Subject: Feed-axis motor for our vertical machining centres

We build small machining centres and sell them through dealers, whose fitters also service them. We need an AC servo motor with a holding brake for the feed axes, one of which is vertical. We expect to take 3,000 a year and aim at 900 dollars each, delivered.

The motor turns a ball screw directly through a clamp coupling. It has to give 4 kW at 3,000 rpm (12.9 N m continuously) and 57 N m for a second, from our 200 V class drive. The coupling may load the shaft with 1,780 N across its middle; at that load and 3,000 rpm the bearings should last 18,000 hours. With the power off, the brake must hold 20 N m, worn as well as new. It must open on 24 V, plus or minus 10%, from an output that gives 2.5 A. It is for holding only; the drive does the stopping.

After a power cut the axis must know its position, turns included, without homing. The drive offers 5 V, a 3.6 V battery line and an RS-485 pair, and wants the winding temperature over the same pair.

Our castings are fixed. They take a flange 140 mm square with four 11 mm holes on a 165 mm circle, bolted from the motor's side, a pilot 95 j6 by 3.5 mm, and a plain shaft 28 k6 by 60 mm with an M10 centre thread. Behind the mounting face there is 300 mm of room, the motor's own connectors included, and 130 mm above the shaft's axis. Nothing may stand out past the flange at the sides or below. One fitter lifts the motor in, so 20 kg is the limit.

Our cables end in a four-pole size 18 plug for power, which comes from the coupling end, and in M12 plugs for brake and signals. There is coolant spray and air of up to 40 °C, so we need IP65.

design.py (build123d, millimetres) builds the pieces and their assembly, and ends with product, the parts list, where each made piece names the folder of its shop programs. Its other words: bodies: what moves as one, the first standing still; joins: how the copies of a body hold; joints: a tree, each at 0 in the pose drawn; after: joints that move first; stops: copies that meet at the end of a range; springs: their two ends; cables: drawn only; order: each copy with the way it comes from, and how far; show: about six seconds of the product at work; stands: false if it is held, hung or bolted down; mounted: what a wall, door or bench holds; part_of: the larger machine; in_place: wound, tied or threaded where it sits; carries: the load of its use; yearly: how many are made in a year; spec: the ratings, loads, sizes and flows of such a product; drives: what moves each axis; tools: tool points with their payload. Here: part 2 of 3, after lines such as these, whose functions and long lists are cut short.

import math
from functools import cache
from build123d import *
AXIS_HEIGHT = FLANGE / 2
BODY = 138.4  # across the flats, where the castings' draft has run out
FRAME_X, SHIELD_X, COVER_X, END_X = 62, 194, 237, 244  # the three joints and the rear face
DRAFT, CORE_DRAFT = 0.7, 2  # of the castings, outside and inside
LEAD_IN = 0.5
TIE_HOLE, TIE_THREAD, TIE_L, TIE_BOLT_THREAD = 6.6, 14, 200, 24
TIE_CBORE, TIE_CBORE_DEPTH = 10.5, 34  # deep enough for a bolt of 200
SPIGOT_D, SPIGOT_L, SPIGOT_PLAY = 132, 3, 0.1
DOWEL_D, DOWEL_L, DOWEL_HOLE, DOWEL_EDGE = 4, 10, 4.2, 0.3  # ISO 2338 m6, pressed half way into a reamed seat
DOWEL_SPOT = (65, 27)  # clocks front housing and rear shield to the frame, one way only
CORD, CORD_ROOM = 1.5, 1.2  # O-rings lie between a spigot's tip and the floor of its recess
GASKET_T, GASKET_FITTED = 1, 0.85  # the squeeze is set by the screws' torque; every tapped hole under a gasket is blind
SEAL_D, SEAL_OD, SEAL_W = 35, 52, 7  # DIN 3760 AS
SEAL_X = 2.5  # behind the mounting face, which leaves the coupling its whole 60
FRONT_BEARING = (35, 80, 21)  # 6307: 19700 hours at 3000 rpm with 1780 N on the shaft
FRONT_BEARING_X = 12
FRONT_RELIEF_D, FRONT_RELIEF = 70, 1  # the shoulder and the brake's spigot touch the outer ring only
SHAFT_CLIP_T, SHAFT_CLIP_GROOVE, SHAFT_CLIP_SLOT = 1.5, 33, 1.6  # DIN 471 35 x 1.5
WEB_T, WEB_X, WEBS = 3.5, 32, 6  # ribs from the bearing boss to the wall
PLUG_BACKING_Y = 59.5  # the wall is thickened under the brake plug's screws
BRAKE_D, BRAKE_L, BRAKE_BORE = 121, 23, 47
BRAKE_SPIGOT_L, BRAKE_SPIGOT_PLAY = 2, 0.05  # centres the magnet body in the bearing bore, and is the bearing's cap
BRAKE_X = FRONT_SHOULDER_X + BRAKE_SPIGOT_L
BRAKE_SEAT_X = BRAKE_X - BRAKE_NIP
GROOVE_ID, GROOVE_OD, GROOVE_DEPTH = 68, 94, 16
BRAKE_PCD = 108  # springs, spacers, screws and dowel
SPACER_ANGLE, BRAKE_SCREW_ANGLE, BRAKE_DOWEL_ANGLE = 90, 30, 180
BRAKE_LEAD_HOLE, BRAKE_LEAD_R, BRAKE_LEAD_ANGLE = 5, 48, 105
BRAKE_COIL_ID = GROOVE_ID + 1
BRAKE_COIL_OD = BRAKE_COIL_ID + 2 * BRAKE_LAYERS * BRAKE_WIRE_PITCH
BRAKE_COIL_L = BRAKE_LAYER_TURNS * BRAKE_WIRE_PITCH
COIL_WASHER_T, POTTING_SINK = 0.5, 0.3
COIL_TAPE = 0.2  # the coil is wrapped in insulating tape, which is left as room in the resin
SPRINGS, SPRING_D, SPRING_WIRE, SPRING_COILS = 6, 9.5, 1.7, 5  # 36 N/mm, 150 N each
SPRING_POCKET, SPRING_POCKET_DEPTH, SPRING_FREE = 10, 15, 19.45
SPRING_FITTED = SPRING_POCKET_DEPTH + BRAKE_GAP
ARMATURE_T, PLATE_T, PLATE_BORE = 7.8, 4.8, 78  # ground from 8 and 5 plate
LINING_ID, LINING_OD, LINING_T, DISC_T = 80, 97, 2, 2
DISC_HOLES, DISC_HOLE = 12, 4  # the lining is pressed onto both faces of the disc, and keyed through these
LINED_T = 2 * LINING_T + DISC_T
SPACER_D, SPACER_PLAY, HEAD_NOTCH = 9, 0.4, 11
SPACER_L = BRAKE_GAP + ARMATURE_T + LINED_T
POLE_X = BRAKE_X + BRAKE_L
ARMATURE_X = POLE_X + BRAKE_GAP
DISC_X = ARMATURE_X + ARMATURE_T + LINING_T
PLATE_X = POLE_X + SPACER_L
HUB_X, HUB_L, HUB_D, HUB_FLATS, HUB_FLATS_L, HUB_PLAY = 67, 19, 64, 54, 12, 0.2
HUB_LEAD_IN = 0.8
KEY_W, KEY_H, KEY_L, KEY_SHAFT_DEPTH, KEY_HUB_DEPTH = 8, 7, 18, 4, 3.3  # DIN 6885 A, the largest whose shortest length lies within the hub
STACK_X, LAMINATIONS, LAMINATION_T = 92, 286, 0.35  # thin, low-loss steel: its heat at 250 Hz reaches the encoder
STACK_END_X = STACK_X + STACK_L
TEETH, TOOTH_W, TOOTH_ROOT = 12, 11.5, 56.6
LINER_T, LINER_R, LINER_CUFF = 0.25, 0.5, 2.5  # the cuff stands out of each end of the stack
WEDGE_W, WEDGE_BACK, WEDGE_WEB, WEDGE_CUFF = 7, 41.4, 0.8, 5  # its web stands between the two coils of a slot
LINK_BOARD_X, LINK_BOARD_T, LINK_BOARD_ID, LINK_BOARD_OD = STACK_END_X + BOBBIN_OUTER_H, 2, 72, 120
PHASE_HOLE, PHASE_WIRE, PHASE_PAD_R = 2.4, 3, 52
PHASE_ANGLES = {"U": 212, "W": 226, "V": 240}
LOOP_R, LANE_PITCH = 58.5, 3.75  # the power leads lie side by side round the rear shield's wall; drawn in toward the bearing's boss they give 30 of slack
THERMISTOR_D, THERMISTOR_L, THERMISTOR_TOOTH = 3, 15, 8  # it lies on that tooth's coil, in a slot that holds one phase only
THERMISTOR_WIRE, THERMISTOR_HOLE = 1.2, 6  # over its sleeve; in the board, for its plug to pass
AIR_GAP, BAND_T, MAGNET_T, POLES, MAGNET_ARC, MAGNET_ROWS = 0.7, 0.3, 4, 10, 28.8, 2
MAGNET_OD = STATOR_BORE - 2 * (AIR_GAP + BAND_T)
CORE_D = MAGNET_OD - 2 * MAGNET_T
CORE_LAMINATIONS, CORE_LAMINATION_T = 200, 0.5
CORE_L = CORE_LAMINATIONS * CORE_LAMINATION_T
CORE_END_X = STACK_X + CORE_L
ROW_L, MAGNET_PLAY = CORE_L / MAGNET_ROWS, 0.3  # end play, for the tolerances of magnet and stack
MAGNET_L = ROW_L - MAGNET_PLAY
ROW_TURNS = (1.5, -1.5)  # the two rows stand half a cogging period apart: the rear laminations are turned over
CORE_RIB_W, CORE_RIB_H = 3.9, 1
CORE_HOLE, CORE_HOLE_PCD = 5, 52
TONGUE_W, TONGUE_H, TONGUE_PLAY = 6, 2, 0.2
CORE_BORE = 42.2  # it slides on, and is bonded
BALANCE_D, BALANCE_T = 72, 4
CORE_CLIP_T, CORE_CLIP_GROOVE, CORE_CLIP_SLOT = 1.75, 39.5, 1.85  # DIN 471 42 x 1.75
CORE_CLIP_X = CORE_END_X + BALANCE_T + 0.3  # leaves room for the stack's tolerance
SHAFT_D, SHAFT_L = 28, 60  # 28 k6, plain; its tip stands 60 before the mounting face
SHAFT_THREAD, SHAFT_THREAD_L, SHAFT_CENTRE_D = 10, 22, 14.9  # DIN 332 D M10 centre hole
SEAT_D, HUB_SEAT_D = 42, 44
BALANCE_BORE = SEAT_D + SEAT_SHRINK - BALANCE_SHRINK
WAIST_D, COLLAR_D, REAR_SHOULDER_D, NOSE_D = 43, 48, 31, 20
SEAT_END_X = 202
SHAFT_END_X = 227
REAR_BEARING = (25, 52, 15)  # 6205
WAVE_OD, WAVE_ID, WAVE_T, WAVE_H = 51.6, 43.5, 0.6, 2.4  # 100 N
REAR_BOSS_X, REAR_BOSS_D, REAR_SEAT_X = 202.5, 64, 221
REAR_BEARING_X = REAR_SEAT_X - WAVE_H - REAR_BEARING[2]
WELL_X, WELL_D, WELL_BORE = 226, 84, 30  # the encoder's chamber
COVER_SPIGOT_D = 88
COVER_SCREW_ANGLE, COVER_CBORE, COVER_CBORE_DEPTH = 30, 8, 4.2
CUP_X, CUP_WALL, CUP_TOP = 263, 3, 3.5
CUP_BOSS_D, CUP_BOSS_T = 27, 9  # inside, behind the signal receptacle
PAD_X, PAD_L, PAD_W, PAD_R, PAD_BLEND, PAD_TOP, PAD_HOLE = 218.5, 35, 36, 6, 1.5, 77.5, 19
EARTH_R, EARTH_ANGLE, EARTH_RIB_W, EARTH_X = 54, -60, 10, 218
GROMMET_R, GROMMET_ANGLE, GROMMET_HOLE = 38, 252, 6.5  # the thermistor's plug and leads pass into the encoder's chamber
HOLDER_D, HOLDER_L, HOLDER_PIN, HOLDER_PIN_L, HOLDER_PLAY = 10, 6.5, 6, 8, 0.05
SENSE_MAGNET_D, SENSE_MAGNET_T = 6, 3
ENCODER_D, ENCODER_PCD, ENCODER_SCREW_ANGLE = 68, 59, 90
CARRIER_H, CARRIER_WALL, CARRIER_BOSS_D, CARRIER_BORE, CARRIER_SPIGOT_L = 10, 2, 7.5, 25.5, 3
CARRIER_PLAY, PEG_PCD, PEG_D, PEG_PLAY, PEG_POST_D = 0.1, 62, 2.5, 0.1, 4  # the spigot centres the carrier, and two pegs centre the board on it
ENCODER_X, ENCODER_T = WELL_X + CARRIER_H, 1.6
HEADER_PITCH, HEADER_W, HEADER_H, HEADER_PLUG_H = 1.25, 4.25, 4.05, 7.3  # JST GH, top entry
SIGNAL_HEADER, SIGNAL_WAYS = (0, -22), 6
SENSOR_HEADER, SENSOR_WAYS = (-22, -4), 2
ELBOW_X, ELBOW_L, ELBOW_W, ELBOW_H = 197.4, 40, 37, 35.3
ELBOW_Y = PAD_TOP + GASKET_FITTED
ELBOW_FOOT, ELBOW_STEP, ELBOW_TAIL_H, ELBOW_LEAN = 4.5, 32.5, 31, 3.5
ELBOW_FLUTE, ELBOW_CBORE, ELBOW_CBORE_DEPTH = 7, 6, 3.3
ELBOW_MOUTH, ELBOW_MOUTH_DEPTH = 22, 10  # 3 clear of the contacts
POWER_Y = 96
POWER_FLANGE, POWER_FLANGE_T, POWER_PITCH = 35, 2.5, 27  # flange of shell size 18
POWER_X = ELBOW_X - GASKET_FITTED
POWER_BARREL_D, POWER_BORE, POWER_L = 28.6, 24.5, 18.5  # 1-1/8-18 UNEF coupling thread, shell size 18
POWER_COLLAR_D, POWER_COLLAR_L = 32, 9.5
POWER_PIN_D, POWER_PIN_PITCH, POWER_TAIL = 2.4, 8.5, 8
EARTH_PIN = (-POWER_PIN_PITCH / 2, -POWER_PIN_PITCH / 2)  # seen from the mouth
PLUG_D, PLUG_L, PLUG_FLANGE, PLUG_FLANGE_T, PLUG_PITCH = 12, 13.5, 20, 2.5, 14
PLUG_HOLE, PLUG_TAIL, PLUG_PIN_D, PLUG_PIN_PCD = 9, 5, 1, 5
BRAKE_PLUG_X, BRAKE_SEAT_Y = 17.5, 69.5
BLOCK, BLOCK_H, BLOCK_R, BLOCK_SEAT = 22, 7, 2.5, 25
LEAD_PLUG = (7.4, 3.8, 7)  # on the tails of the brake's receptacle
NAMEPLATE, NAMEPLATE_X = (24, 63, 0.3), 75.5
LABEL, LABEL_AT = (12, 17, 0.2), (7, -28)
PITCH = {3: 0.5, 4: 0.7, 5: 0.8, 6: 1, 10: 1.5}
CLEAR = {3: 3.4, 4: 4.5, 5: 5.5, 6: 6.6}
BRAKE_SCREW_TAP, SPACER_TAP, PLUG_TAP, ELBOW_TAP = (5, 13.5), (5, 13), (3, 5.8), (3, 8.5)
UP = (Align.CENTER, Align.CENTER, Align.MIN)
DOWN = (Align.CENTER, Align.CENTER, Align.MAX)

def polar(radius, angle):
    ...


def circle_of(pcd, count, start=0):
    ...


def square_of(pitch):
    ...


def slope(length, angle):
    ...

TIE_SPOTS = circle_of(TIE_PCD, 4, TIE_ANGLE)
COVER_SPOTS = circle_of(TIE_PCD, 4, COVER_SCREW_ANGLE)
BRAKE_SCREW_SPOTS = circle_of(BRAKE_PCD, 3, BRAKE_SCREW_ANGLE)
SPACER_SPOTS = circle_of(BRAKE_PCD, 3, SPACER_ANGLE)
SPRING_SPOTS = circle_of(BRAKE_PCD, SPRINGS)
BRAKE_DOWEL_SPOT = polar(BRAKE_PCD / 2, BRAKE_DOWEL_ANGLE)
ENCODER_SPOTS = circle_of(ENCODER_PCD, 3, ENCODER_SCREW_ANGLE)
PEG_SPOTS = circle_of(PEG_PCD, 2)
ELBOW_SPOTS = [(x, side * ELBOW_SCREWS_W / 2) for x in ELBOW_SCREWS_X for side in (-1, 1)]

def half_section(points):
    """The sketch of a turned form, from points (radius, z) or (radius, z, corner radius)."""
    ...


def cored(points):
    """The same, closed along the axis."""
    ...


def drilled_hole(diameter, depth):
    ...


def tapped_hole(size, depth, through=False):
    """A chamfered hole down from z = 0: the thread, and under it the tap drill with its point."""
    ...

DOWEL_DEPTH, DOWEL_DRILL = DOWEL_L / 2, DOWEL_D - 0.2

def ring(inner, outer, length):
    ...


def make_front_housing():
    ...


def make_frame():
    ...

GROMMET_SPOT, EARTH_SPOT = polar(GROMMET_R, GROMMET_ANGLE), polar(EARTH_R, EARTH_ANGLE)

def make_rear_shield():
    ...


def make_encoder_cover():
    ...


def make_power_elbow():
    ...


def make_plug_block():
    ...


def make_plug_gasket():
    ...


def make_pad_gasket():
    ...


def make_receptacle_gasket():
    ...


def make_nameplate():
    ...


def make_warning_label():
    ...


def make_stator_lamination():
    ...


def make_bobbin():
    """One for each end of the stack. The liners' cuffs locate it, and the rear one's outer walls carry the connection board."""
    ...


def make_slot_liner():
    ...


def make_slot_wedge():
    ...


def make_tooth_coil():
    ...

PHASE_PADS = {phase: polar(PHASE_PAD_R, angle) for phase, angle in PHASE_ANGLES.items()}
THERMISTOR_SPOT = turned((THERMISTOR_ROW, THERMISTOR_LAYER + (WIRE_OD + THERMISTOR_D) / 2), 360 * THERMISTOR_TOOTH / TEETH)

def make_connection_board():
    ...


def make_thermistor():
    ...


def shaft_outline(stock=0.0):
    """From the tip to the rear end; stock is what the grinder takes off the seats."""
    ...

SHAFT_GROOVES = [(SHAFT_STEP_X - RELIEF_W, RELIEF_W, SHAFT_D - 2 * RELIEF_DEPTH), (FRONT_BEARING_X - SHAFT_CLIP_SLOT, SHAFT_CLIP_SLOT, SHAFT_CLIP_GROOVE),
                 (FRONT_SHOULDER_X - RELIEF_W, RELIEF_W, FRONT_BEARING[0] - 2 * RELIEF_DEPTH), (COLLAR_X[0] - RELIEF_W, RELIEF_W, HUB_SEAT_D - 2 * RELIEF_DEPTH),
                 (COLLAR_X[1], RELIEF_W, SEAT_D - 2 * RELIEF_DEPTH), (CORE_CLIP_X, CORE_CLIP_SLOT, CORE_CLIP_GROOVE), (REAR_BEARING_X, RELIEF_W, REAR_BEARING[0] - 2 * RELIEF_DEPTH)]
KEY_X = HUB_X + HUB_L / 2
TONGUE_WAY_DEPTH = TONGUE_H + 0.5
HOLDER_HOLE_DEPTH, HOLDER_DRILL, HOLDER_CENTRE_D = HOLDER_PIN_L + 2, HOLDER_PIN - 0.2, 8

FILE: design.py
def make_shaft():
    with BuildPart() as shaft:
        revolve(cored(shaft_outline()), Axis.Z)
        for x, width, floor in SHAFT_GROOVES:
            with Locations((0, 0, x)):
                add(ring(floor, COLLAR_D + 2, width), mode=Mode.SUBTRACT)
        with BuildSketch(Plane.YZ.offset(HUB_SEAT_D / 2 - KEY_SHAFT_DEPTH)):  # for the brake hub's key
            with Locations((0, KEY_X)):
                SlotOverall(KEY_L, KEY_W, rotation=90)
        extrude(amount=KEY_H, mode=Mode.SUBTRACT)
        with BuildSketch(Plane.YZ.offset(SEAT_D / 2 - TONGUE_WAY_DEPTH)):  # for the laminations' tongues, open at the rear
            with Locations((0, (STACK_X + SEAT_END_X) / 2)):
                SlotCenterToCenter(SEAT_END_X - STACK_X, TONGUE_W, rotation=90)
        extrude(amount=KEY_H, mode=Mode.SUBTRACT)
        with Locations(Location((0, 0, -SHAFT_L), (180, 0, 0))):
            add(tapped_hole(SHAFT_THREAD, SHAFT_THREAD_L), mode=Mode.SUBTRACT)
            Cone(0, SHAFT_CENTRE_D / 2, slope(SHAFT_CENTRE_D / 2, 60), align=DOWN, mode=Mode.SUBTRACT)
        with Locations((0, 0, SHAFT_END_X)):
            Cylinder(HOLDER_PIN / 2, HOLDER_HOLE_DEPTH, align=DOWN, mode=Mode.SUBTRACT)
            with Locations((0, 0, -HOLDER_HOLE_DEPTH)):
                add(drilled_hole(HOLDER_DRILL, 1), mode=Mode.SUBTRACT)
            Cone(0, HOLDER_CENTRE_D / 2, slope(HOLDER_CENTRE_D / 2, 60), align=DOWN, mode=Mode.SUBTRACT)
    return shaft.part


def make_rotor_lamination():
    with BuildPart() as lamination:
        with BuildSketch():
            Circle(CORE_D / 2)
            with PolarLocations(CORE_D / 2, POLES, 180 / POLES + ROW_TURNS[0]):  # ribs between the magnets
                Rectangle(2 * CORE_RIB_H, CORE_RIB_W)
            Circle(CORE_BORE / 2, mode=Mode.SUBTRACT)
            with Locations((SEAT_D / 2, 0)):
                Rectangle(2 * TONGUE_H, TONGUE_W - TONGUE_PLAY)
            with PolarLocations(CORE_HOLE_PCD / 2, POLES):
                Circle(CORE_HOLE / 2, mode=Mode.SUBTRACT)
        extrude(amount=CORE_LAMINATION_T)
    return lamination.part


def make_rotor_magnet():
    with BuildPart() as magnet:
        with BuildSketch(Plane.XZ.rotated((0, 0, -MAGNET_ARC / 2))):
            with Locations((CORE_D / 2, 0)):
                Rectangle(MAGNET_T, MAGNET_L, align=Align.MIN)
        revolve(axis=Axis.Z, revolution_arc=MAGNET_ARC)
    return magnet.part


def make_magnet_band():
    return ring(MAGNET_OD, MAGNET_OD + 2 * BAND_T, CORE_L)


def make_balance_ring():
    with BuildPart() as balance:
        add(ring(BALANCE_BORE, BALANCE_D, BALANCE_T))
        chamfer(balance.edges().filter_by(GeomType.CIRCLE).group_by(SortBy.RADIUS)[0].sort_by(Axis.Z)[0], LEAD_IN)
    return balance.part


# ---------------------------------------------------------------- brake

BRAKE_SPIGOT_R = (FRONT_BEARING[1] - BRAKE_SPIGOT_PLAY) / 2
MAGNET_BODY_BACK = [(BRAKE_SPIGOT_R - LEAD_IN, -BRAKE_SPIGOT_L), (BRAKE_SPIGOT_R, LEAD_IN - BRAKE_SPIGOT_L), (BRAKE_SPIGOT_R, 0), (BRAKE_D / 2 - LEAD_IN, 0), (BRAKE_D / 2, LEAD_IN)]
GROOVE_FLOOR = BRAKE_L - GROOVE_DEPTH
BRAKE_LEAD_SPOT = polar(BRAKE_LEAD_R, BRAKE_LEAD_ANGLE)


def make_magnet_body():
    with BuildPart() as body:
        revolve(cored([*MAGNET_BODY_BACK, (BRAKE_D / 2, BRAKE_L - LEAD_IN), (BRAKE_D / 2 - LEAD_IN, BRAKE_L)]), Axis.Z)
        Hole(BRAKE_BORE / 2)
        Cylinder(FRONT_RELIEF_D / 2, BRAKE_SPIGOT_L, align=DOWN, mode=Mode.SUBTRACT)
        with Locations((0, 0, GROOVE_FLOOR)):
            add(ring(GROOVE_ID, GROOVE_OD, GROOVE_DEPTH), mode=Mode.SUBTRACT)
        with Locations(*[(x, y, BRAKE_L) for x, y in SPRING_SPOTS]):
            Cylinder(SPRING_POCKET / 2, SPRING_POCKET_DEPTH, align=DOWN, mode=Mode.SUBTRACT)
        with Locations(*[(x, y, BRAKE_L) for x, y in SPACER_SPOTS]):
            add(tapped_hole(*SPACER_TAP), mode=Mode.SUBTRACT)
        with Locations(*BRAKE_SCREW_SPOTS):
            Hole(CLEAR[5] / 2)
        with Locations(BRAKE_LEAD_SPOT):
            Hole(BRAKE_LEAD_HOLE / 2)
        with Locations(BRAKE_DOWEL_SPOT):  # under a spring
            Hole(DOWEL_HOLE / 2)
    return body.part


def make_coil_washer():
    return ring(GROOVE_ID + 0.4, BRAKE_COIL_OD, COIL_WASHER_T)


def make_brake_coil():
    return ring(BRAKE_COIL_ID, BRAKE_COIL_OD, BRAKE_COIL_L)


def make_potting():
    with BuildPart() as resin:
        add(ring(GROOVE_ID, GROOVE_OD, GROOVE_DEPTH - POTTING_SINK - COIL_WASHER_T))
        add(ring(BRAKE_COIL_ID - 2 * COIL_TAPE, BRAKE_COIL_OD + 2 * COIL_TAPE, BRAKE_COIL_L), mode=Mode.SUBTRACT)
        with Locations(BRAKE_LEAD_SPOT):  # the leads come out here
            Cylinder(BRAKE_LEAD_HOLE / 2, BRAKE_COIL_L / 2, align=UP, mode=Mode.SUBTRACT)
    return resin.part


def make_brake_spring():
    return ring(SPRING_D - 2 * SPRING_WIRE, SPRING_D, SPRING_FITTED)


def notched_disc(bore, notches):
    """A ring of the brake's size, with three open notches for each (angle, width)."""
    with BuildSketch() as disc:
        Circle(BRAKE_D / 2)
        Circle(bore / 2, mode=Mode.SUBTRACT)
        for angle, width in notches:
            with PolarLocations(BRAKE_PCD / 2 + width / 2, 3, angle):
                SlotCenterToCenter(width, width, mode=Mode.SUBTRACT)
        fillet([v for v in disc.vertices() if math.hypot(v.X, v.Y) > BRAKE_D / 2 - 0.01 and abs(v.Y) > 0.01], 1)
    return disc.sketch


def make_armature():
    with BuildPart() as armature:
        extrude(notched_disc(BRAKE_BORE, [(BRAKE_SCREW_ANGLE, HEAD_NOTCH), (SPACER_ANGLE, SPACER_D + SPACER_PLAY)]), amount=ARMATURE_T)
    return armature.part


def make_fixed_plate():
    with BuildPart() as plate:
        extrude(notched_disc(PLATE_BORE, [(BRAKE_SCREW_ANGLE, HEAD_NOTCH)]), amount=PLATE_T)
        with Locations(*SPACER_SPOTS):
            Hole(CLEAR[5] / 2)
    return plate.part


def make_spacer():
    with BuildPart() as spacer:
        Cylinder(SPACER_D / 2, SPACER_L, align=UP)
        chamfer(spacer.edges().filter_by(GeomType.CIRCLE), 0.3)
        Hole(CLEAR[5] / 2)
    return spacer.part


def make_brake_disc(stock=0.0):
    """Stock is what the broach takes out of the square."""
    across = HUB_FLATS + HUB_PLAY - 2 * stock
    with BuildPart() as disc:
        Cylinder(LINING_OD / 2, DISC_T, align=UP)
        with BuildSketch():  # slides on the hub's square
            Rectangle(across, across, rotation=45)
            Circle(HUB_D / 2 + 2 * HUB_PLAY - stock, mode=Mode.INTERSECT)
        extrude(amount=DISC_T, mode=Mode.SUBTRACT)
        with PolarLocations((LINING_ID + LINING_OD) / 4, DISC_HOLES):
            Hole(DISC_HOLE / 2)
    return disc.part


def make_lining(stock=0.0):
    """On both faces of the disc, which stands on z = 0. Stock is what is faced off each side."""
    with BuildPart() as lining:
        with Locations((0, 0, -LINING_T - stock)):
            add(ring(LINING_ID, LINING_OD, LINED_T + 2 * stock))
        add(make_brake_disc(), mode=Mode.SUBTRACT)
    return lining.part


def make_brake_hub():
    with BuildPart() as hub:
        add(ring(HUB_SEAT_D, HUB_D, HUB_L))
        chamfer(hub.edges().filter_by(GeomType.CIRCLE), LEAD_IN)
        flat = HUB_FLATS / 2
        for angle in range(45, 360, 90):  # four flats with a lead-in; the keyway lies under a corner
            step = half_section([(flat - HUB_LEAD_IN, 0), (flat, HUB_LEAD_IN), (flat, HUB_FLATS_L), (HUB_D, HUB_FLATS_L), (HUB_D, 0)])
            extrude(Rot(Z=angle) * step, amount=HUB_D / 2, both=True, mode=Mode.SUBTRACT)
        Box(HUB_SEAT_D / 2 + KEY_HUB_DEPTH, KEY_W, HUB_L, align=(Align.MIN, Align.CENTER, Align.MIN), mode=Mode.SUBTRACT)
    return hub.part


# ---------------------------------------------------------------- encoder

HOLDER_PIN_R = (HOLDER_PIN - HOLDER_PLAY) / 2
HOLDER_POCKET = SENSE_MAGNET_D + 0.1
HOLDER_OUTLINE = [(HOLDER_PIN_R - 0.3, -HOLDER_PIN_L), (HOLDER_PIN_R, 1 - HOLDER_PIN_L), (HOLDER_PIN_R, 0), (HOLDER_D / 2, 0), (HOLDER_D / 2, HOLDER_L - 0.3), (HOLDER_D / 2 - 0.3, HOLDER_L)]


def make_magnet_holder():
    with BuildPart() as holder:
        revolve(cored(HOLDER_OUTLINE), Axis.Z)
        with Locations((0, 0, HOLDER_L)):
            Cylinder(HOLDER_POCKET / 2, SENSE_MAGNET_T, align=DOWN, mode=Mode.SUBTRACT)
    return holder.part


def make_sense_magnet():
    with BuildPart() as magnet:
        Cylinder(SENSE_MAGNET_D / 2, SENSE_MAGNET_T, align=UP)
    return magnet.part


def make_encoder_carrier():
    r, lean, spigot = ENCODER_D / 2, slope(CARRIER_H, 1), (WELL_BORE - CARRIER_PLAY) / 2
    peg, top = PEG_D / 2, CARRIER_H + ENCODER_T + 2 * LEAD_IN
    with BuildPart() as post:
        revolve(cored([(PEG_POST_D / 2 + lean, 0), (PEG_POST_D / 2, CARRIER_H), (peg, CARRIER_H), (peg, top - LEAD_IN), (peg - LEAD_IN, top)]), Axis.Z)
    with BuildPart() as carrier:
        revolve(half_section([(CARRIER_BORE / 2, -CARRIER_SPIGOT_L), (spigot - LEAD_IN, -CARRIER_SPIGOT_L), (spigot, LEAD_IN - CARRIER_SPIGOT_L), (spigot, 0), (r, 0), (r - lean, CARRIER_H),
                              (r - CARRIER_WALL, CARRIER_H), (r - CARRIER_WALL - lean, CARRIER_WALL, 1), (CARRIER_BORE / 2 + lean, CARRIER_WALL)]), Axis.Z)
        with Locations(*ENCODER_SPOTS):
            Cone(CARRIER_BOSS_D / 2 + lean, CARRIER_BOSS_D / 2, CARRIER_H, align=UP)
            Cone(CLEAR[3] / 2, CLEAR[3] / 2 + lean, CARRIER_H, align=UP, mode=Mode.SUBTRACT)
        with Locations(*PEG_SPOTS):
            add(post.part)
    return carrier.part


BOARD_HOLE = 3.2


def make_encoder_board():
    with BuildPart() as board:
        Cylinder(ENCODER_D / 2, ENCODER_T, align=UP)
        with Locations(*ENCODER_SPOTS):
            Hole(BOARD_HOLE / 2)
        with Locations(*PEG_SPOTS):
            Hole((PEG_D + PEG_PLAY) / 2)
    return board.part


# ---------------------------------------------------------------- bought parts

def make_cap_screw(size, length):
    """ISO 4762."""
    head, key = {3: (5.5, 2.5), 4: (7, 3), 5: (8.5, 4), 6: (10, 5)}[size]
    with BuildPart() as screw:
        revolve(cored([(0.4 * size, -length), (size / 2, 0.1 * size - length), (size / 2, 0), (head / 2, 0), (head / 2, 0.9 * size), (head / 2 - 0.08 * size, size)]), Axis.Z)
        with BuildSketch(Plane.XY.offset(size)):
            RegularPolygon(key / 2, 6, major_radius=False)
        extrude(amount=-0.55 * size, mode=Mode.SUBTRACT)
    return screw.part


def make_pan_screw(size, length):
    """ISO 7045."""
    head, high = {3: (5.6, 2.4), 4: (8, 3.1)}[size]
    with BuildPart() as screw:
        revolve(cored([(0.4 * size, -length), (size / 2, 0.1 * size - length), (size / 2, 0), (head / 2, 0), (head / 2, high, 0.5 * high)]), Axis.Z)
        with BuildSketch(Plane.XY.offset(high)):
            Rectangle(size, 0.22 * size)
            Rectangle(0.22 * size, size)
        extrude(amount=-0.6 * high, mode=Mode.SUBTRACT)
    return screw.part


def make_button_screw(length):
    """ISO 7380 M5."""
    with BuildPart() as screw:
        revolve(cored([(2, -length), (2.5, 0.5 - length), (2.5, 0), (4.75, 0), (4.75, 0.5), (3.8, 1.9, 2), (2, 2.75)]), Axis.Z)
        with BuildSketch(Plane.XY.offset(2.75)):
            RegularPolygon(1.5, 6, major_radius=False)
        extrude(amount=-2, mode=Mode.SUBTRACT)
    return screw.part


def make_inner_ring(bore, outside, width):
    with BuildPart() as inner:
        add(ring(bore, bore + 0.32 * (outside - bore), width))
        chamfer(inner.edges().filter_by(GeomType.CIRCLE).group_by(SortBy.RADIUS)[0], LEAD_IN)
        with Locations((0, 0, width / 2)):  # the raceway
            Torus((bore + outside) / 4, 0.15 * (outside - bore) + 0.02, mode=Mode.SUBTRACT)
    return inner.part


def make_outer_ring(bore, outside, width):
    """With the ring of its balls, and its seals, which lie a little below the faces."""
    lip, rim, r = (bore + 0.32 * (outside - bore)) / 2 + 0.25, (outside - 0.3 * (outside - bore)) / 2, outside / 2
    with BuildPart() as outer:
        revolve(half_section([(lip, 0.4), (rim, 0.4), (rim, 0), (r - LEAD_IN, 0), (r, LEAD_IN), (r, width - LEAD_IN), (r - LEAD_IN, width), (rim, width), (rim, width - 0.4), (lip, width - 0.4)]), Axis.Z)
        with Locations((0, 0, width / 2)):
            Torus((bore + outside) / 4, 0.15 * (outside - bore))
    return outer.part


def make_shaft_seal():
    r, h, w = SEAL_D / 2, (SEAL_OD - SEAL_D) / 2, SEAL_W
    case = [(0.93, 0), (1, 0.1), (1, 0.9), (0.93, 1), (0.76, 1), (0.72, 0.95), (0.72, 0.28)]
    lips = [(0.3, 0.28), (0.25, 0.42), (0.3, 0.56), (0.3, 0.76), (0.36, 0.8), (0.36, 0.88), (0.3, 0.95), (0.23, 0.95), (0, 0.72), (0.205, 0.28), (0.21, 0.18), (0, 0.1), (0, 0.04), (0.22, 0)]
    with BuildPart() as seal:
        revolve(half_section([(r + a * h, b * w) for a, b in case] + [(r + a * w, b * w) for a, b in lips]), Axis.Z)
    return seal.part


def make_dowel():
    with BuildPart() as dowel:
        Cylinder(DOWEL_D / 2, DOWEL_L, align=UP)
        chamfer(dowel.edges().filter_by(GeomType.CIRCLE), 0.4)
    return dowel.part


def make_shaft_circlip(groove, thickness, back, lug):
    inner, gap, hole = groove / 2, 5, 2.5
    with BuildPart() as clip:
        with BuildSketch():
            with Locations((0, 0.2 * back)):
                Circle(inner + 0.8 * back)
            Rectangle(3 * gap, inner + lug, align=(Align.CENTER, Align.MAX))
            Circle(inner + lug, mode=Mode.INTERSECT)
            Circle(inner, mode=Mode.SUBTRACT)
            Rectangle(gap, inner + 2 * lug, align=(Align.CENTER, Align.MAX), mode=Mode.SUBTRACT)
            with Locations(*[(side * gap, hole - inner - lug + 0.6) for side in (-1, 1)]):
                Circle(hole / 2, mode=Mode.SUBTRACT)
        extrude(amount=thickness)
    return clip.part


def make_wave_washer():
    wave, turns = (WAVE_H - WAVE_T) / 2, [10 * k for k in range(36)]
    rims = [Edge.make_spline([(*polar(d / 2, a), wave + polar(wave, 3 * a)[0]) for a in turns], periodic=True) for d in (WAVE_ID, WAVE_OD)]
    with BuildPart() as washer:
        extrude(Face.make_surface_from_curves(*rims), amount=WAVE_T, dir=(0, 0, 1))
    return washer.part


def make_key():
    with BuildPart() as key:
        with BuildSketch():
            SlotOverall(KEY_L, KEY_W)
        extrude(amount=KEY_H)
        chamfer(key.edges().filter_by(Plane.XY), 0.3)
    return key.part


def make_o_ring(bore):
    with BuildPart() as o_ring:
        Torus((bore + CORD) / 2, CORD / 2)
    return o_ring.part


GROMMET_BORE, GROMMET_LIP = 2.5, 0.5


def make_grommet():
    neck, lip, grip = GROMMET_HOLE / 2, GROMMET_HOLE / 2 + GROMMET_LIP, WELL_X - REAR_SEAT_X
    with BuildPart() as grommet:
        revolve(half_section([(GROMMET_BORE / 2, -GROMMET_LIP), (neck, -GROMMET_LIP), (lip, 0), (neck, 0), (neck, grip), (lip, grip), (lip, grip + GROMMET_LIP), (GROMMET_BORE / 2, grip + GROMMET_LIP)]), Axis.Z)
    return grommet.part


TERMINAL_W, TERMINAL_T, TERMINAL_HOLE = 8, 1.6, 4.3  # the palm of a tube terminal for M4
TERMINAL_L, TERMINAL_BARREL, TERMINAL_BORE, TERMINAL_CRIMP = 14, 4.2, 2.6, 7  # from the hole to the wire; its tube
LOCK_WASHER = (4.1, 7.6, 0.9)  # DIN 127 B, drawn pressed flat
SERRATED_WASHER = (3.2, 6, 0.4)  # DIN 6798 A, drawn pressed flat; it bites through the elbow's paint and earths it


def make_serrated_washer():
    bore, outside, thickness = SERRATED_WASHER
    with BuildPart() as washer:
        add(ring(*SERRATED_WASHER))
        with PolarLocations(outside / 2, 9):
            Box((outside - bore) / 2, 0.2, thickness, align=UP, mode=Mode.SUBTRACT)
    return washer.part


def make_lock_washer():
    with BuildPart() as washer:
        add(ring(*LOCK_WASHER))
        Box(LOCK_WASHER[1], 0.4, LOCK_WASHER[2], align=(Align.MIN, Align.CENTER, Align.MIN), mode=Mode.SUBTRACT)
    return washer.part


def make_ring_terminal():
    tube = (0, TERMINAL_BARREL / 2)
    with BuildPart() as terminal:
        with BuildSketch():
            Circle(TERMINAL_W / 2)
            Rectangle(TERMINAL_W / 2, TERMINAL_W, align=(Align.MIN, Align.CENTER))
            Circle(TERMINAL_HOLE / 2, mode=Mode.SUBTRACT)
        extrude(amount=TERMINAL_T)
        with BuildSketch(Plane.YZ.offset(TERMINAL_W / 2)):  # the palm opens into the tube
            with Locations((0, TERMINAL_T / 2)):
                RectangleRounded(TERMINAL_W, TERMINAL_T, 0.3)
        with BuildSketch(Plane.YZ.offset(TERMINAL_L - TERMINAL_CRIMP)):
            with Locations(tube):
                RectangleRounded(TERMINAL_BARREL, TERMINAL_BARREL, TERMINAL_BARREL / 2 - 0.1)
        loft()
        with BuildSketch(Plane.YZ.offset(TERMINAL_L)):
            with Locations(tube):
                Circle(TERMINAL_BARREL / 2)
                Circle(TERMINAL_BORE / 2, mode=Mode.SUBTRACT)
        extrude(amount=-TERMINAL_CRIMP)
    return terminal.part


# Receptacles: the flange seats on z = 0, and the cable's plug comes from +Z.
def make_power_shell():
    with BuildPart() as shell:
        with BuildSketch():
            RectangleRounded(POWER_FLANGE, POWER_FLANGE, 3)
        extrude(amount=POWER_FLANGE_T)
        barrel, collar = POWER_BARREL_D / 2, POWER_COLLAR_D / 2
        revolve(cored([(collar, 0), (collar, POWER_COLLAR_L - 2.5), (barrel, POWER_COLLAR_L + 0.5), (barrel, POWER_L - 0.8), (barrel - 0.8, POWER_L)]), Axis.Z)
        Hole(ELBOW_MOUTH / 2 - 0.5)
        with Locations((0, 0, POWER_FLANGE_T)):
            Cylinder(POWER_BORE / 2, POWER_L, align=UP, mode=Mode.SUBTRACT)
        with Locations((0, POWER_BORE / 2, POWER_FLANGE_T)):  # the key that polarises the plug
            Box(2, 2.4, POWER_L - POWER_FLANGE_T - 2, align=UP)
        with Locations(*square_of(POWER_PITCH)):
            Hole(BOARD_HOLE / 2)
    return shell.part


def make_earth_link():
    """A strip in the insert, from the earth pin to the shell."""
    with BuildPart() as link:
        with BuildSketch(Plane.XY.offset(POWER_FLANGE_T / 2)):
            with Locations(Location(EARTH_PIN, math.degrees(math.atan2(EARTH_PIN[1], EARTH_PIN[0])))):
                Circle(POWER_PIN_D)
                Rectangle(ELBOW_MOUTH / 2, POWER_PIN_D, align=(Align.MIN, Align.CENTER))
                Circle(POWER_PIN_D / 2, mode=Mode.SUBTRACT)
            Circle(ELBOW_MOUTH / 2 - 0.5, mode=Mode.INTERSECT)
        extrude(amount=0.5)
    return link.part


def make_power_insert():
    with BuildPart() as insert:
        Cylinder(ELBOW_MOUTH / 2 - 0.5, 3 * POWER_FLANGE_T)
        with Locations(*square_of(POWER_PIN_PITCH)):
            Hole(POWER_PIN_D / 2)
        add(make_earth_link(), mode=Mode.SUBTRACT)
    return insert.part


def make_power_pin():
    with BuildPart() as pin:
        cup = -1.5 * POWER_FLANGE_T
        revolve(cored([(1.8, -POWER_TAIL), (1.8, cup), (POWER_PIN_D / 2, cup), (POWER_PIN_D / 2, POWER_L - 2.5, 1)]), Axis.Z)
    return pin.part


def make_plug_shell():
    with BuildPart() as shell:
        with BuildSketch():
            RectangleRounded(PLUG_FLANGE, PLUG_FLANGE, BLOCK_R)
        extrude(amount=PLUG_FLANGE_T)
        revolve(cored([(PLUG_D / 2, 0), (PLUG_D / 2, PLUG_L - 0.6), (PLUG_D / 2 - 0.6, PLUG_L)]), Axis.Z)
        Hole(PLUG_HOLE / 2 - 0.25)
        with Locations(*square_of(PLUG_PITCH)):
            Hole(BOARD_HOLE / 2)
    return shell.part


def make_plug_insert(pins):
    with BuildPart() as insert:
        Cylinder(PLUG_HOLE / 2 - 0.25, 2 * PLUG_FLANGE_T)
        with Locations(*[(x, y, -PLUG_TAIL) for x, y in circle_of(PLUG_PIN_PCD, pins)]):
            Cylinder(PLUG_PIN_D / 2, PLUG_TAIL + PLUG_L - 2, align=UP)
    return insert.part


def make_brake_lead_plug():
    """Its two sockets go over the tails of the receptacle's pins."""
    with BuildPart() as plug:
        with Locations((0, 0, -PLUG_FLANGE_T)):
            Box(*LEAD_PLUG, align=DOWN)
            chamfer(plug.edges().filter_by(Axis.Z).group_by(Axis.Y)[0], 1)  # its key
            with Locations(*circle_of(PLUG_PIN_PCD, 2)):
                Cylinder(PLUG_PIN_D / 2, PLUG_TAIL - PLUG_FLANGE_T + 0.5, align=DOWN, mode=Mode.SUBTRACT)
    return plug.part


def make_header(ways):
    with BuildPart() as header:
        Box(ways * HEADER_PITCH + 3.25, HEADER_W, HEADER_H, align=UP)
        with Locations((0, 0, 1)):
            Box(ways * HEADER_PITCH + 1.25, HEADER_W - 1.2, HEADER_H, align=UP, mode=Mode.SUBTRACT)
    return header.part

def make_header_plug(ways):
    with BuildPart() as plug:
        with Locations((0, 0, 1)):
            Box(ways * HEADER_PITCH + 1.25, HEADER_W - 1.2, HEADER_PLUG_H - 1, align=UP)
        with Locations((0, 0, HEADER_H)):
            Box(ways * HEADER_PITCH + 1.25, HEADER_W - 0.1, HEADER_PLUG_H - HEADER_H, align=UP)
    return plug.part


# ---------------------------------------------------------------- places

AXIS = Location(Plane(origin=(0, 0, AXIS_HEIGHT), x_dir=(0, 1, 0), z_dir=(1, 0, 0)))
FLIP = Rot(180, 0, 0)
SQUEEZE = (GASKET_T - GASKET_FITTED) / 2
TOOTH_ANGLES = [360 * k / TEETH for k in range(TEETH)]
MAGNET_ANGLES = [turn + 360 * k / POLES for turn in ROW_TURNS for k in range(POLES)]  # north and south in turn


def on_axis(x, spot=(0, 0), turn=0):
    return AXIS * Location((*spot, x), (0, 0, turn))


def on_top(x, height, y=0):
    return Location((x, y, AXIS_HEIGHT + height))


def in_rotor_core(k):
    front = on_axis(STACK_X + k * CORE_LAMINATION_T)
    return front if k < CORE_LAMINATIONS / 2 else front * Pos(Z=CORE_LAMINATION_T) * FLIP


BLOCK_Y = BRAKE_SEAT_Y + GASKET_FITTED
BRAKE_PLUG_Y = BLOCK_Y + BLOCK_H + GASKET_FITTED
SIGNAL_X = CUP_X + GASKET_FITTED
POWER_AT = on_axis(POWER_X, (0, POWER_Y)) * Rot(0, 180, 0)
EARTH_AT = on_axis(EARTH_X, EARTH_SPOT, EARTH_ANGLE + 102) * FLIP
THERMISTOR_X = STACK_END_X - THERMISTOR_L
FRAME_O_RING, COVER_O_RING = (round(recess - 2 * CORD) for recess in (SPIGOT_D, COVER_SPIGOT_D))
BOARD_TOP_X = ENCODER_X + ENCODER_T

if __name__ == "__main__":
    stator_lamination, rotor_lamination, bobbin, tooth_coil = make_stator_lamination(), make_rotor_lamination(), make_bobbin(), make_tooth_coil()
    slot_liner, slot_wedge, rotor_magnet, balance_ring = make_slot_liner(), make_slot_wedge(), make_rotor_magnet(), make_balance_ring()
    spacer, spring, dowel, serrated_washer = make_spacer(), make_brake_spring(), make_dowel(), make_serrated_washer()
    plug_gasket, frame_o_ring, power_pin = make_plug_gasket(), make_o_ring(FRAME_O_RING), make_power_pin()
    tie_bolt, brake_screw, cover_screw, plate_screw = make_cap_screw(6, TIE_L), make_cap_screw(5, 35), make_cap_screw(4, 12), make_button_screw(30)
    long_screw, foot_screw, short_screw = make_cap_screw(3, 40), make_pan_screw(3, 12), make_pan_screw(3, 8)
    block_screw, encoder_screw = make_pan_screw(3, 16), make_pan_screw(3, 20)
    assembly = Compound(children=[
        on_axis(0) * make_front_housing(),  # Front housing-1
        on_axis(FRAME_X) * make_frame(),  # Frame-1
        on_axis(SHIELD_X) * make_rear_shield(),  # Rear shield-1
        on_axis(COVER_X) * make_encoder_cover(),  # Encoder cover-1
        *[on_axis(COVER_X - TIE_CBORE_DEPTH, spot) * tie_bolt for spot in TIE_SPOTS],  # Tie bolt
        *[on_axis(END_X - COVER_CBORE_DEPTH, spot) * cover_screw for spot in COVER_SPOTS],  # Cover screw
        *[on_axis(x - DOWEL_DEPTH, spot) * dowel for x, spot in ((FRAME_X, DOWEL_SPOT), (SHIELD_X, DOWEL_SPOT), (BRAKE_SEAT_X, BRAKE_DOWEL_SPOT))],  # Dowel
        *[on_axis(x) * frame_o_ring for x in (FRAME_X - SPIGOT_L - CORD_ROOM / 2, SHIELD_X + SPIGOT_L + CORD_ROOM / 2)],  # Frame O-ring
        on_axis(COVER_X - SPIGOT_L - CORD_ROOM / 2) * make_o_ring(COVER_O_RING),  # Cover O-ring-1
        on_top(NAMEPLATE_X, BODY / 2) * make_nameplate(),  # Nameplate-1
        on_top(LABEL_AT[0], BODY / 2 + slope(FRAME_X - LABEL_AT[0], DRAFT), LABEL_AT[1]) * Rot(0, DRAFT, 0) * make_warning_label(),  # Warning label-1
        *[on_axis(STACK_X + k * LAMINATION_T) * stator_lamination for k in range(LAMINATIONS)],  # Stator lamination
        on_axis(STACK_X) * FLIP * bobbin,  # Bobbin-1
        on_axis(STACK_END_X) * bobbin,  # Bobbin-2
        *[on_axis(STACK_X - LINER_CUFF, turn=angle + 180 / TEETH) * slot_liner for angle in TOOTH_ANGLES],  # Slot liner
        *[on_axis(STACK_X, turn=angle) * tooth_coil for angle in TOOTH_ANGLES],  # Tooth coil
        *[on_axis(STACK_X - WEDGE_CUFF, turn=angle + 180 / TEETH) * slot_wedge for angle in TOOTH_ANGLES],  # Slot wedge
        on_axis(LINK_BOARD_X) * make_connection_board(),  # Connection board-1
        on_axis(THERMISTOR_X, THERMISTOR_SPOT) * make_thermistor(),  # Thermistor-1
        on_axis(0) * make_shaft(),  # Shaft-1
        *[in_rotor_core(k) * rotor_lamination for k in range(CORE_LAMINATIONS)],  # Rotor lamination
        *[on_axis(STACK_X + k // POLES * ROW_L + MAGNET_PLAY / 2, turn=angle) * rotor_magnet for k, angle in enumerate(MAGNET_ANGLES)],  # Rotor magnet
        on_axis(STACK_X) * make_magnet_band(),  # Magnet band-1
        *[on_axis(x) * balance_ring for x in (STACK_X - BALANCE_T, CORE_END_X)],  # Balance ring
        on_axis(FRONT_BEARING_X) * make_inner_ring(*FRONT_BEARING),  # Front bearing inner ring-1
        on_axis(FRONT_BEARING_X) * make_outer_ring(*FRONT_BEARING),  # Front bearing outer ring-1
        on_axis(REAR_BEARING_X) * make_inner_ring(*REAR_BEARING),  # Rear bearing inner ring-1
        on_axis(REAR_BEARING_X) * make_outer_ring(*REAR_BEARING),  # Rear bearing outer ring-1
        on_axis(FRONT_BEARING_X - SHAFT_CLIP_T) * make_shaft_circlip(SHAFT_CLIP_GROOVE, SHAFT_CLIP_T, 3.9, 5.6),  # Shaft circlip-1
        on_axis(CORE_CLIP_X + CORE_CLIP_SLOT - CORE_CLIP_T) * make_shaft_circlip(CORE_CLIP_GROOVE, CORE_CLIP_T, 4.5, 6.5),  # Core circlip-1
        on_axis(REAR_SEAT_X - WAVE_H) * make_wave_washer(),  # Wave washer-1
        on_axis(SEAL_X) * make_shaft_seal(),  # Shaft seal-1
        on_axis(BRAKE_X) * make_magnet_body(),  # Magnet body-1
        on_axis(BRAKE_X + GROOVE_FLOOR) * make_coil_washer(),  # Coil washer-1
        on_axis(BRAKE_X + GROOVE_FLOOR + COIL_WASHER_T) * make_brake_coil(),  # Brake coil-1
        on_axis(BRAKE_X + GROOVE_FLOOR + COIL_WASHER_T) * make_potting(),  # Potting-1
        *[on_axis(POLE_X - SPRING_POCKET_DEPTH, spot) * spring for spot in SPRING_SPOTS],  # Brake spring
        on_axis(ARMATURE_X) * make_armature(),  # Armature-1
        on_axis(DISC_X) * make_brake_disc(),  # Brake disc-1
        on_axis(DISC_X) * make_lining(),  # Lining-1
        on_axis(PLATE_X) * make_fixed_plate(),  # Fixed plate-1
        *[on_axis(POLE_X, spot) * spacer for spot in SPACER_SPOTS],  # Spacer
        *[on_axis(PLATE_X + PLATE_T, spot) * plate_screw for spot in SPACER_SPOTS],  # Plate screw
        *[on_axis(POLE_X, spot) * brake_screw for spot in BRAKE_SCREW_SPOTS],  # Brake screw
        on_axis(HUB_X) * make_brake_hub(),  # Brake hub-1
        on_axis(KEY_X, (HUB_SEAT_D / 2 - KEY_SHAFT_DEPTH, 0)) * Rot(0, 90, 0) * make_key(),  # Hub key-1
        on_axis(SHAFT_END_X) * make_magnet_holder(),  # Magnet holder-1
        on_axis(SHAFT_END_X + HOLDER_L - SENSE_MAGNET_T) * make_sense_magnet(),  # Sense magnet-1
        on_axis(WELL_X) * make_encoder_carrier(),  # Encoder carrier-1
        on_axis(ENCODER_X) * make_encoder_board(),  # Encoder board-1
        *[on_axis(BOARD_TOP_X, spot) * encoder_screw for spot in ENCODER_SPOTS],  # Encoder screw
        on_axis(BOARD_TOP_X, SIGNAL_HEADER) * make_header(SIGNAL_WAYS),  # Signal header-1
        on_axis(BOARD_TOP_X, SIGNAL_HEADER) * make_header_plug(SIGNAL_WAYS),  # Signal lead plug-1
        on_axis(BOARD_TOP_X, SENSOR_HEADER, 90) * make_header(SENSOR_WAYS),  # Thermistor header-1
        on_axis(BOARD_TOP_X, SENSOR_HEADER, 90) * make_header_plug(SENSOR_WAYS),  # Thermistor lead plug-1
        on_axis(REAR_SEAT_X, GROMMET_SPOT) * make_grommet(),  # Grommet-1
        EARTH_AT * make_ring_terminal(),  # Earth terminal-1
        EARTH_AT * Pos(Z=TERMINAL_T) * make_lock_washer(),  # Earth washer-1
        EARTH_AT * Pos(Z=TERMINAL_T + LOCK_WASHER[2]) * make_pan_screw(4, 10),  # Earth screw-1
        on_top(PAD_X, PAD_TOP - SQUEEZE) * make_pad_gasket(),  # Pad gasket-1
        on_top(ELBOW_X, ELBOW_Y) * make_power_elbow(),  # Power elbow-1
        *[on_top(x, ELBOW_Y + ELBOW_H - ELBOW_CBORE_DEPTH, y) * long_screw for x, y in ELBOW_SPOTS[:2]],  # Long elbow screw
        *[on_top(x, ELBOW_Y + ELBOW_FOOT, y) * serrated_washer for x, y in ELBOW_SPOTS[2:]],  # Serrated washer
        *[on_top(x, ELBOW_Y + ELBOW_FOOT + SERRATED_WASHER[2], y) * foot_screw for x, y in ELBOW_SPOTS[2:]],  # Short elbow screw
        POWER_AT * Pos(Z=SQUEEZE - GASKET_T) * make_receptacle_gasket(),  # Receptacle gasket-1
        POWER_AT * make_power_shell(),  # Power receptacle-1
        POWER_AT * make_power_insert(),  # Power insert-1
        POWER_AT * make_earth_link(),  # Earth link-1
        *[POWER_AT * Pos(spot) * power_pin for spot in square_of(POWER_PIN_PITCH)],  # Power pin
        *[POWER_AT * Pos(*spot, POWER_FLANGE_T) * short_screw for spot in square_of(POWER_PITCH)],  # Receptacle screw
        *[on_top(BRAKE_PLUG_X, y - SQUEEZE) * plug_gasket for y in (BRAKE_SEAT_Y, BLOCK_Y + BLOCK_H)],  # Plug gasket
        on_top(BRAKE_PLUG_X, BLOCK_Y) * make_plug_block(),  # Plug block-1
        on_top(BRAKE_PLUG_X, BRAKE_PLUG_Y) * make_plug_shell(),  # Brake receptacle-1
        on_top(BRAKE_PLUG_X, BRAKE_PLUG_Y) * Rot(Z=90) * make_plug_insert(2),  # Brake insert-1
        on_top(BRAKE_PLUG_X, BRAKE_PLUG_Y) * Rot(Z=90) * make_brake_lead_plug(),  # Brake lead plug-1
        *[on_top(BRAKE_PLUG_X + x, BRAKE_PLUG_Y + PLUG_FLANGE_T, y) * block_screw for x, y in square_of(PLUG_PITCH)],  # Block screw
        on_axis(CUP_X - SQUEEZE) * plug_gasket,  # Plug gasket-3
        on_axis(SIGNAL_X) * make_plug_shell(),  # Signal receptacle-1
        on_axis(SIGNAL_X) * make_plug_insert(SIGNAL_WAYS),  # Signal insert-1
        *[on_axis(SIGNAL_X + PLUG_FLANGE_T, spot) * short_screw for spot in square_of(PLUG_PITCH)],  # Receptacle screw
    ])


# ---------------------------------------------------------------- product

FRONT, REAR, ABOVE, BELOW = [-1, 0, 0], [1, 0, 0], [0, 0, 1], [0, 0, -1]
PAINT = "#55544f paint"


def at(x, spot=(0, 0)):
    return [x, spot[0], AXIS_HEIGHT + spot[1]]


def outward(angle, length=1):
    return [0, *polar(length, angle)]


def copies(name, count):
    return [f"{name}-{k + 1}" for k in range(count)]


def put(names, way, travel):
    return {"put": [names] if isinstance(names, str) else names, "from": way, "travel": travel}


def made(name, material, finish, **more):
    return {name: {"folder": name.lower().replace(" ", "_"), "material": material, "finish": finish, **more}}


def bought(name, what, finish, **more):
    return {name: {"bought": what, "finish": finish, **more}}


def wire(d, colour, *points):
    return {"d": d, "finish": f"{colour} plastic", "through": [["housing", point, way] for point, way in points]}


def power_lead(colour, start, start_way, lane, first, last, pin):
    """Round the rear shield's wall between two angles, and up through pad and elbow to a contact's crimp."""
    (y, z), way, lane_x = pin, math.copysign(90, last - first), PAD_X + lane * LANE_PITCH
    riser_x, angles = PAD_X + math.copysign(LANE_PITCH, z), [first + (last - first) * k / 3 for k in range(4)]
    bow = [(at(lane_x, polar(LOOP_R - inward, angle)), outward(angle + way)) for inward, angle in zip((4.5, 0, 0, 2.5), angles)]
    return wire(PHASE_WIRE, colour, (start, start_way), *bow, (at(lane_x, (y, BODY / 2 - 2)), ABOVE),
                (at(riser_x, (y, POWER_Y + z - riser_x + POWER_X + POWER_TAIL)), ABOVE), (at(POWER_X + POWER_TAIL, (y, POWER_Y + z)), FRONT))


def phase_lead(colour, phase, lane, last, pin):
    return power_lead(colour, at(LINK_BOARD_X + LINK_BOARD_T, PHASE_PADS[phase]), REAR, lane, PHASE_ANGLES[phase] - 14 - 4 * lane, last, pin)


def brake_lead(colour, side):
    """With a loop in the pocket under the receptacle, so that its plug can be drawn out above the block."""
    def spot(angle, radius=BRAKE_LEAD_R + 4):
        return polar(radius + 0.7 * side, angle)

    pin = side * PLUG_PIN_PCD / 2
    return wire(1.2, colour, (at(BRAKE_X + GROOVE_FLOOR + 3, spot(BRAKE_LEAD_ANGLE, BRAKE_LEAD_R)), FRONT), (at(BRAKE_SEAT_X, spot(BRAKE_LEAD_ANGLE, BRAKE_LEAD_R)), FRONT),
                (at(WEB_X - 3, spot(95)), outward(5)), (at(WEB_X - 3, spot(74)), outward(-16)), (at(BRAKE_PLUG_X + 5, spot(67)), FRONT), (at(BRAKE_PLUG_X - 1, spot(74)), outward(164)),
                (at(BRAKE_PLUG_X, (pin, PLUG_BACKING_Y)), ABOVE), (at(BRAKE_PLUG_X, (pin, BRAKE_PLUG_Y - PLUG_FLANGE_T - LEAD_PLUG[2])), ABOVE))


def thermistor_lead(side):
    """Straight out through the connection board, clear of every live end, and through the grommet to a loop in the encoder's chamber."""
    def beside(spot):
        dx, dy = polar(side * THERMISTOR_WIRE / 2, GROMMET_ANGLE + 90)
        return spot[0] + dx, spot[1] + dy

    way = (SENSOR_HEADER[0], SENSOR_HEADER[1] + side * HEADER_PITCH / 2)
    return wire(THERMISTOR_WIRE, "white", (at(STACK_END_X, beside(THERMISTOR_SPOT)), REAR), (at(LINK_BOARD_X + LINK_BOARD_T + 1, beside(THERMISTOR_SPOT)), REAR),
                (at(LINK_BOARD_X + 9, beside(polar(GROMMET_R + 9, GROMMET_ANGLE))), outward(GROMMET_ANGLE + 180)),
                (at(REAR_SEAT_X - 1, beside(GROMMET_SPOT)), REAR), (at(END_X, beside(GROMMET_SPOT)), REAR),
                (at(BOARD_TOP_X + HEADER_PLUG_H + 11 + side * THERMISTOR_WIRE / 2, beside(((way[0] + GROMMET_SPOT[0]) / 2, (way[1] + GROMMET_SPOT[1]) / 2))), outward(108)), (at(BOARD_TOP_X + HEADER_PLUG_H, way), FRONT))


def signal_lead(k, colour):
    """With half a turn of slack round the chamber, so that the cover can be lifted and the plug pulled."""
    lane, x = (SIGNAL_WAYS - 1) / 2 - k, BOARD_TOP_X + HEADER_PLUG_H + 4.5
    way = (SIGNAL_HEADER[0] - lane * HEADER_PITCH, SIGNAL_HEADER[1])
    pin = sorted(circle_of(PLUG_PIN_PCD, SIGNAL_WAYS))[k]
    loop = [(at(x, polar(ENCODER_D / 2 - 7 + lane, angle)), outward(angle + 90)) for angle in (-55, 0, 55)]
    return wire(0.8, colour, (at(BOARD_TOP_X + HEADER_PLUG_H, way), REAR), *loop, (at(x, (-lane, CUP_BOSS_D / 2)), BELOW),
                (at(CUP_X - CUP_BOSS_T, pin), REAR), (at(SIGNAL_X - PLUG_TAIL, pin), REAR))


STATOR_SHEETS, ROTOR_SHEETS = copies("Stator lamination", LAMINATIONS), copies("Rotor lamination", CORE_LAMINATIONS)
MAGNETS, COILS, LINERS, WEDGES = copies("Rotor magnet", POLES * MAGNET_ROWS), copies("Tooth coil", TEETH), copies("Slot liner", TEETH), copies("Slot wedge", TEETH)
MIDDLE, ROW_SHEETS = LAMINATIONS // 2, CORE_LAMINATIONS // MAGNET_ROWS
PIN = POWER_PIN_PITCH / 2
POWER_UNIT = "flange receptacle 5015 18-10, four size 12 crimp contacts, earth pin linked to the shell, 500 V 23 A, IP67"
BRAKE_UNIT = "M12 flange receptacle with a keyed plug for its leads, 2 pins, 60 V 4 A, IP67"
SIGNAL_UNIT = "M12 flange receptacle, 6 pins, 30 V 2 A, IP67, 105 C"
FRONT_BEARING_NAME = "ball bearing 6307-2RZ C3, 35 x 80 x 21, non-contact FKM seals, grease for 160 C, rated 35.1 kN"
REAR_BEARING_NAME = "ball bearing 6205-2RZ C3, 25 x 52 x 15, non-contact FKM seals, grease for 160 C"

product = {
    "name": "AC servo motor with holding brake, 140 flange, 4 kW",
    "yearly": 3000,
    "pieces": {
        **made("Front housing", "aluminium A356", PAINT),
        **made("Frame", "aluminium 6063-T6", PAINT),
        **made("Rear shield", "aluminium A356", PAINT),
        **made("Encoder cover", "aluminium A380", PAINT),
        **made("Power elbow", "aluminium A380", "#3a3a37 paint"),
        **made("Plug block", "PA6-GF30 V0", "#26242a plastic"),
        **made("Plug gasket", "rubber FKM", "black rubber"),
        **made("Pad gasket", "rubber FKM", "black rubber"),
        **made("Receptacle gasket", "rubber FKM", "black rubber"),
        **made("Nameplate", "aluminium 1050-H14", "aluminium"),
        **made("Warning label", "PET", "#e0b060 plastic"),
        **made("Stator lamination", "electrical steel M270-35A", "grey steel"),
        **made("Bobbin", "PPS-GF40", "#e6dcc0 plastic"),
        **made("Slot liner", "PET", "white plastic"),
        **made("Tooth coil", "copper", "copper", flexible=True),  # soft winding wire
        **made("Slot wedge", "phenolic laminate", "#8a5a2b plastic"),
        **made("Connection board", "FR4", "green"),
        **made("Shaft", "steel C45", "bright steel"),
        **made("Rotor lamination", "electrical steel M400-50A", "grey steel"),
        **made("Balance ring", "stainless steel 304", "stainless steel"),
        **made("Magnet body", "mild steel S235", "zinc steel"),
        **made("Coil washer", "PET", "white plastic"),
        **made("Brake coil", "copper", "copper"),
        **made("Brake spring", "spring steel", "blackened steel"),
        **made("Armature", "mild steel S235", "blackened steel"),
        **made("Brake disc", "steel C45", "blackened steel"),
        **made("Lining", "bakelite", "#4a3a2c plastic"),  # resin-bonded friction material
        **made("Fixed plate", "mild steel S235", "blackened steel"),
        **made("Spacer", "free-cutting steel 11SMnPb30", "zinc steel"),
        **made("Brake hub", "steel C45", "blackened steel"),
        **made("Magnet holder", "brass C360", "brass"),
        **made("Encoder carrier", "PBT-GF30 V0", "black plastic"),
        **made("Encoder board", "FR4", "green"),
        **bought("Rotor magnet", "arc magnet N42UH, R33 to R37 x 49.7, 180 C", "nickel", material="neodymium magnet", grams=26.2),
        **bought("Magnet band", "glass banding tape 0.3 mm, resin-impregnated", "#d8cf9f plastic", material="glass cloth tape", grams=13),
        **bought("Potting", "epoxy potting resin, class F", "black plastic", material="epoxy resin", grams=13),
        **bought("Thermistor", "PT1000 winding thermistor 3 x 15, body and leads double-sleeved, reinforced insulation 4 kV, 180 C", "white plastic", material="glass", grams=0.5),
        **bought("Sense magnet", "disc magnet N35SH 6 x 3, magnetised across, 150 C", "nickel", material="neodymium magnet", grams=0.6),
        **bought("Front bearing inner ring", FRONT_BEARING_NAME, "bright steel", material="bearing steel 100Cr6", grams=135),
        **bought("Front bearing outer ring", FRONT_BEARING_NAME, "bright steel", material="bearing steel 100Cr6", grams=325),
        **bought("Rear bearing inner ring", REAR_BEARING_NAME, "bright steel", material="bearing steel 100Cr6", grams=40),
        **bought("Rear bearing outer ring", REAR_BEARING_NAME, "bright steel", material="bearing steel 100Cr6", grams=90),
        **bought("Dowel", f"ISO2338 {DOWEL_D}x{DOWEL_L}", "bright steel"),
        **bought("Shaft circlip", "shaft circlip DIN 471 35 x 1.5, groove 33 x 1.6", "blackened spring steel", material="spring steel", grams=4, flexible=True),
        **bought("Core circlip", "shaft circlip DIN 471 42 x 1.75, groove 39.5 x 1.85", "blackened spring steel", material="spring steel", grams=6.5, flexible=True),
        **bought("Earth washer", "spring lock washer M4, DIN 127 B, 4.1 x 7.6 x 0.9", "zinc steel", material="spring steel", grams=0.2),
        **bought("Serrated washer", "serrated lock washer M3, DIN 6798 A, 3.2 x 6 x 0.4", "zinc steel", material="spring steel", grams=0.06),
        **bought("Wave washer", "wave spring washer for bearing 6205, 51.6 x 43.5 x 0.6, free 3.9, 100 N at 2.4", "bright steel", material="spring steel", grams=2.9, flexible=True),
        **bought("Shaft seal", "rotary shaft seal 35 x 52 x 7, type AS, FKM", "black rubber", material="rubber FKM", grams=18),
        **bought("Hub key", "parallel key DIN6885 A 8 x 7 x 18, steel C45", "bright steel", material="steel C45", grams=7),
        **bought("Frame O-ring", f"ORING {FRAME_O_RING}x{CORD}", "black rubber", material="rubber FKM"),
        **bought("Cover O-ring", f"ORING {COVER_O_RING}x{CORD}", "black rubber", material="rubber FKM"),
        **bought("Grommet", "slit grommet for hole 6.5, wall 5, bore 2.5", "black rubber", material="silicone", grams=0.2),
        **bought("Earth terminal", "bare ring terminal 2.5 mm2, M4", "tin", material="copper, tinned", grams=1.2),
        **bought("Power receptacle", POWER_UNIT, "#33332f paint", material="aluminium", grams=20),
        **bought("Power insert", POWER_UNIT, "black plastic", material="PBT-GF30 V0", grams=3),
        **bought("Power pin", POWER_UNIT, "silver", material="brass, silver plated", grams=1.1),
        **bought("Earth link", POWER_UNIT, "silver", material="brass, silver plated", grams=0.1),
        **bought("Brake receptacle", BRAKE_UNIT, "#45423a paint", material="zinc", grams=9),
        **bought("Brake insert", BRAKE_UNIT, "black plastic", material="PA6", grams=1),
        **bought("Brake lead plug", BRAKE_UNIT, "white plastic", material="PA6", grams=0.3),
        **bought("Signal receptacle", SIGNAL_UNIT, "#45423a paint", material="zinc", grams=9),
        **bought("Signal insert", SIGNAL_UNIT, "black plastic", material="PA6", grams=1),
        **bought("Signal header", "JST GH connector, 6 ways, 50 V 1 A", "white plastic", material="PA6", grams=0.2),
        **bought("Signal lead plug", "JST GH connector, 6 ways, 50 V 1 A", "white plastic", material="PA6", grams=0.2),
        **bought("Thermistor header", "JST GH connector, 2 ways, 50 V 1 A", "white plastic", material="PA6", grams=0.1),
        **bought("Thermistor lead plug", "JST GH connector, 2 ways, 50 V 1 A", "white plastic", material="PA6", grams=0.1),
        **bought("Tie bolt", f"through bolt, socket head, M6 x {TIE_L}, class 8.8", "blackened steel", material="bolt steel 23MnB4", grams=46,
                 threads=[{"male": True, "d": 6, "pitch": PITCH[6], "from": [0, 0, TIE_BOLT_THREAD - TIE_L], "to": [0, 0, -TIE_L]}]),
        **bought("Cover screw", "ISO4762 M4x12", "blackened steel"),
        **bought("Brake screw", "ISO4762 M5x35", "blackened steel"),
        **bought("Plate screw", "ISO7380 M5x30", "blackened steel"),
        **bought("Long elbow screw", "ISO4762 M3x40", "blackened steel"),
        **bought("Short elbow screw", "ISO7045 M3x12", "zinc steel"),
        **bought("Receptacle screw", "ISO7045 M3x8", "zinc steel"),
        **bought("Block screw", "ISO7045 M3x16", "zinc steel"),
        **bought("Encoder screw", "ISO7045 M3x20", "zinc steel"),
        **bought("Earth screw", "ISO7045 M4x10", "zinc steel"),
    },
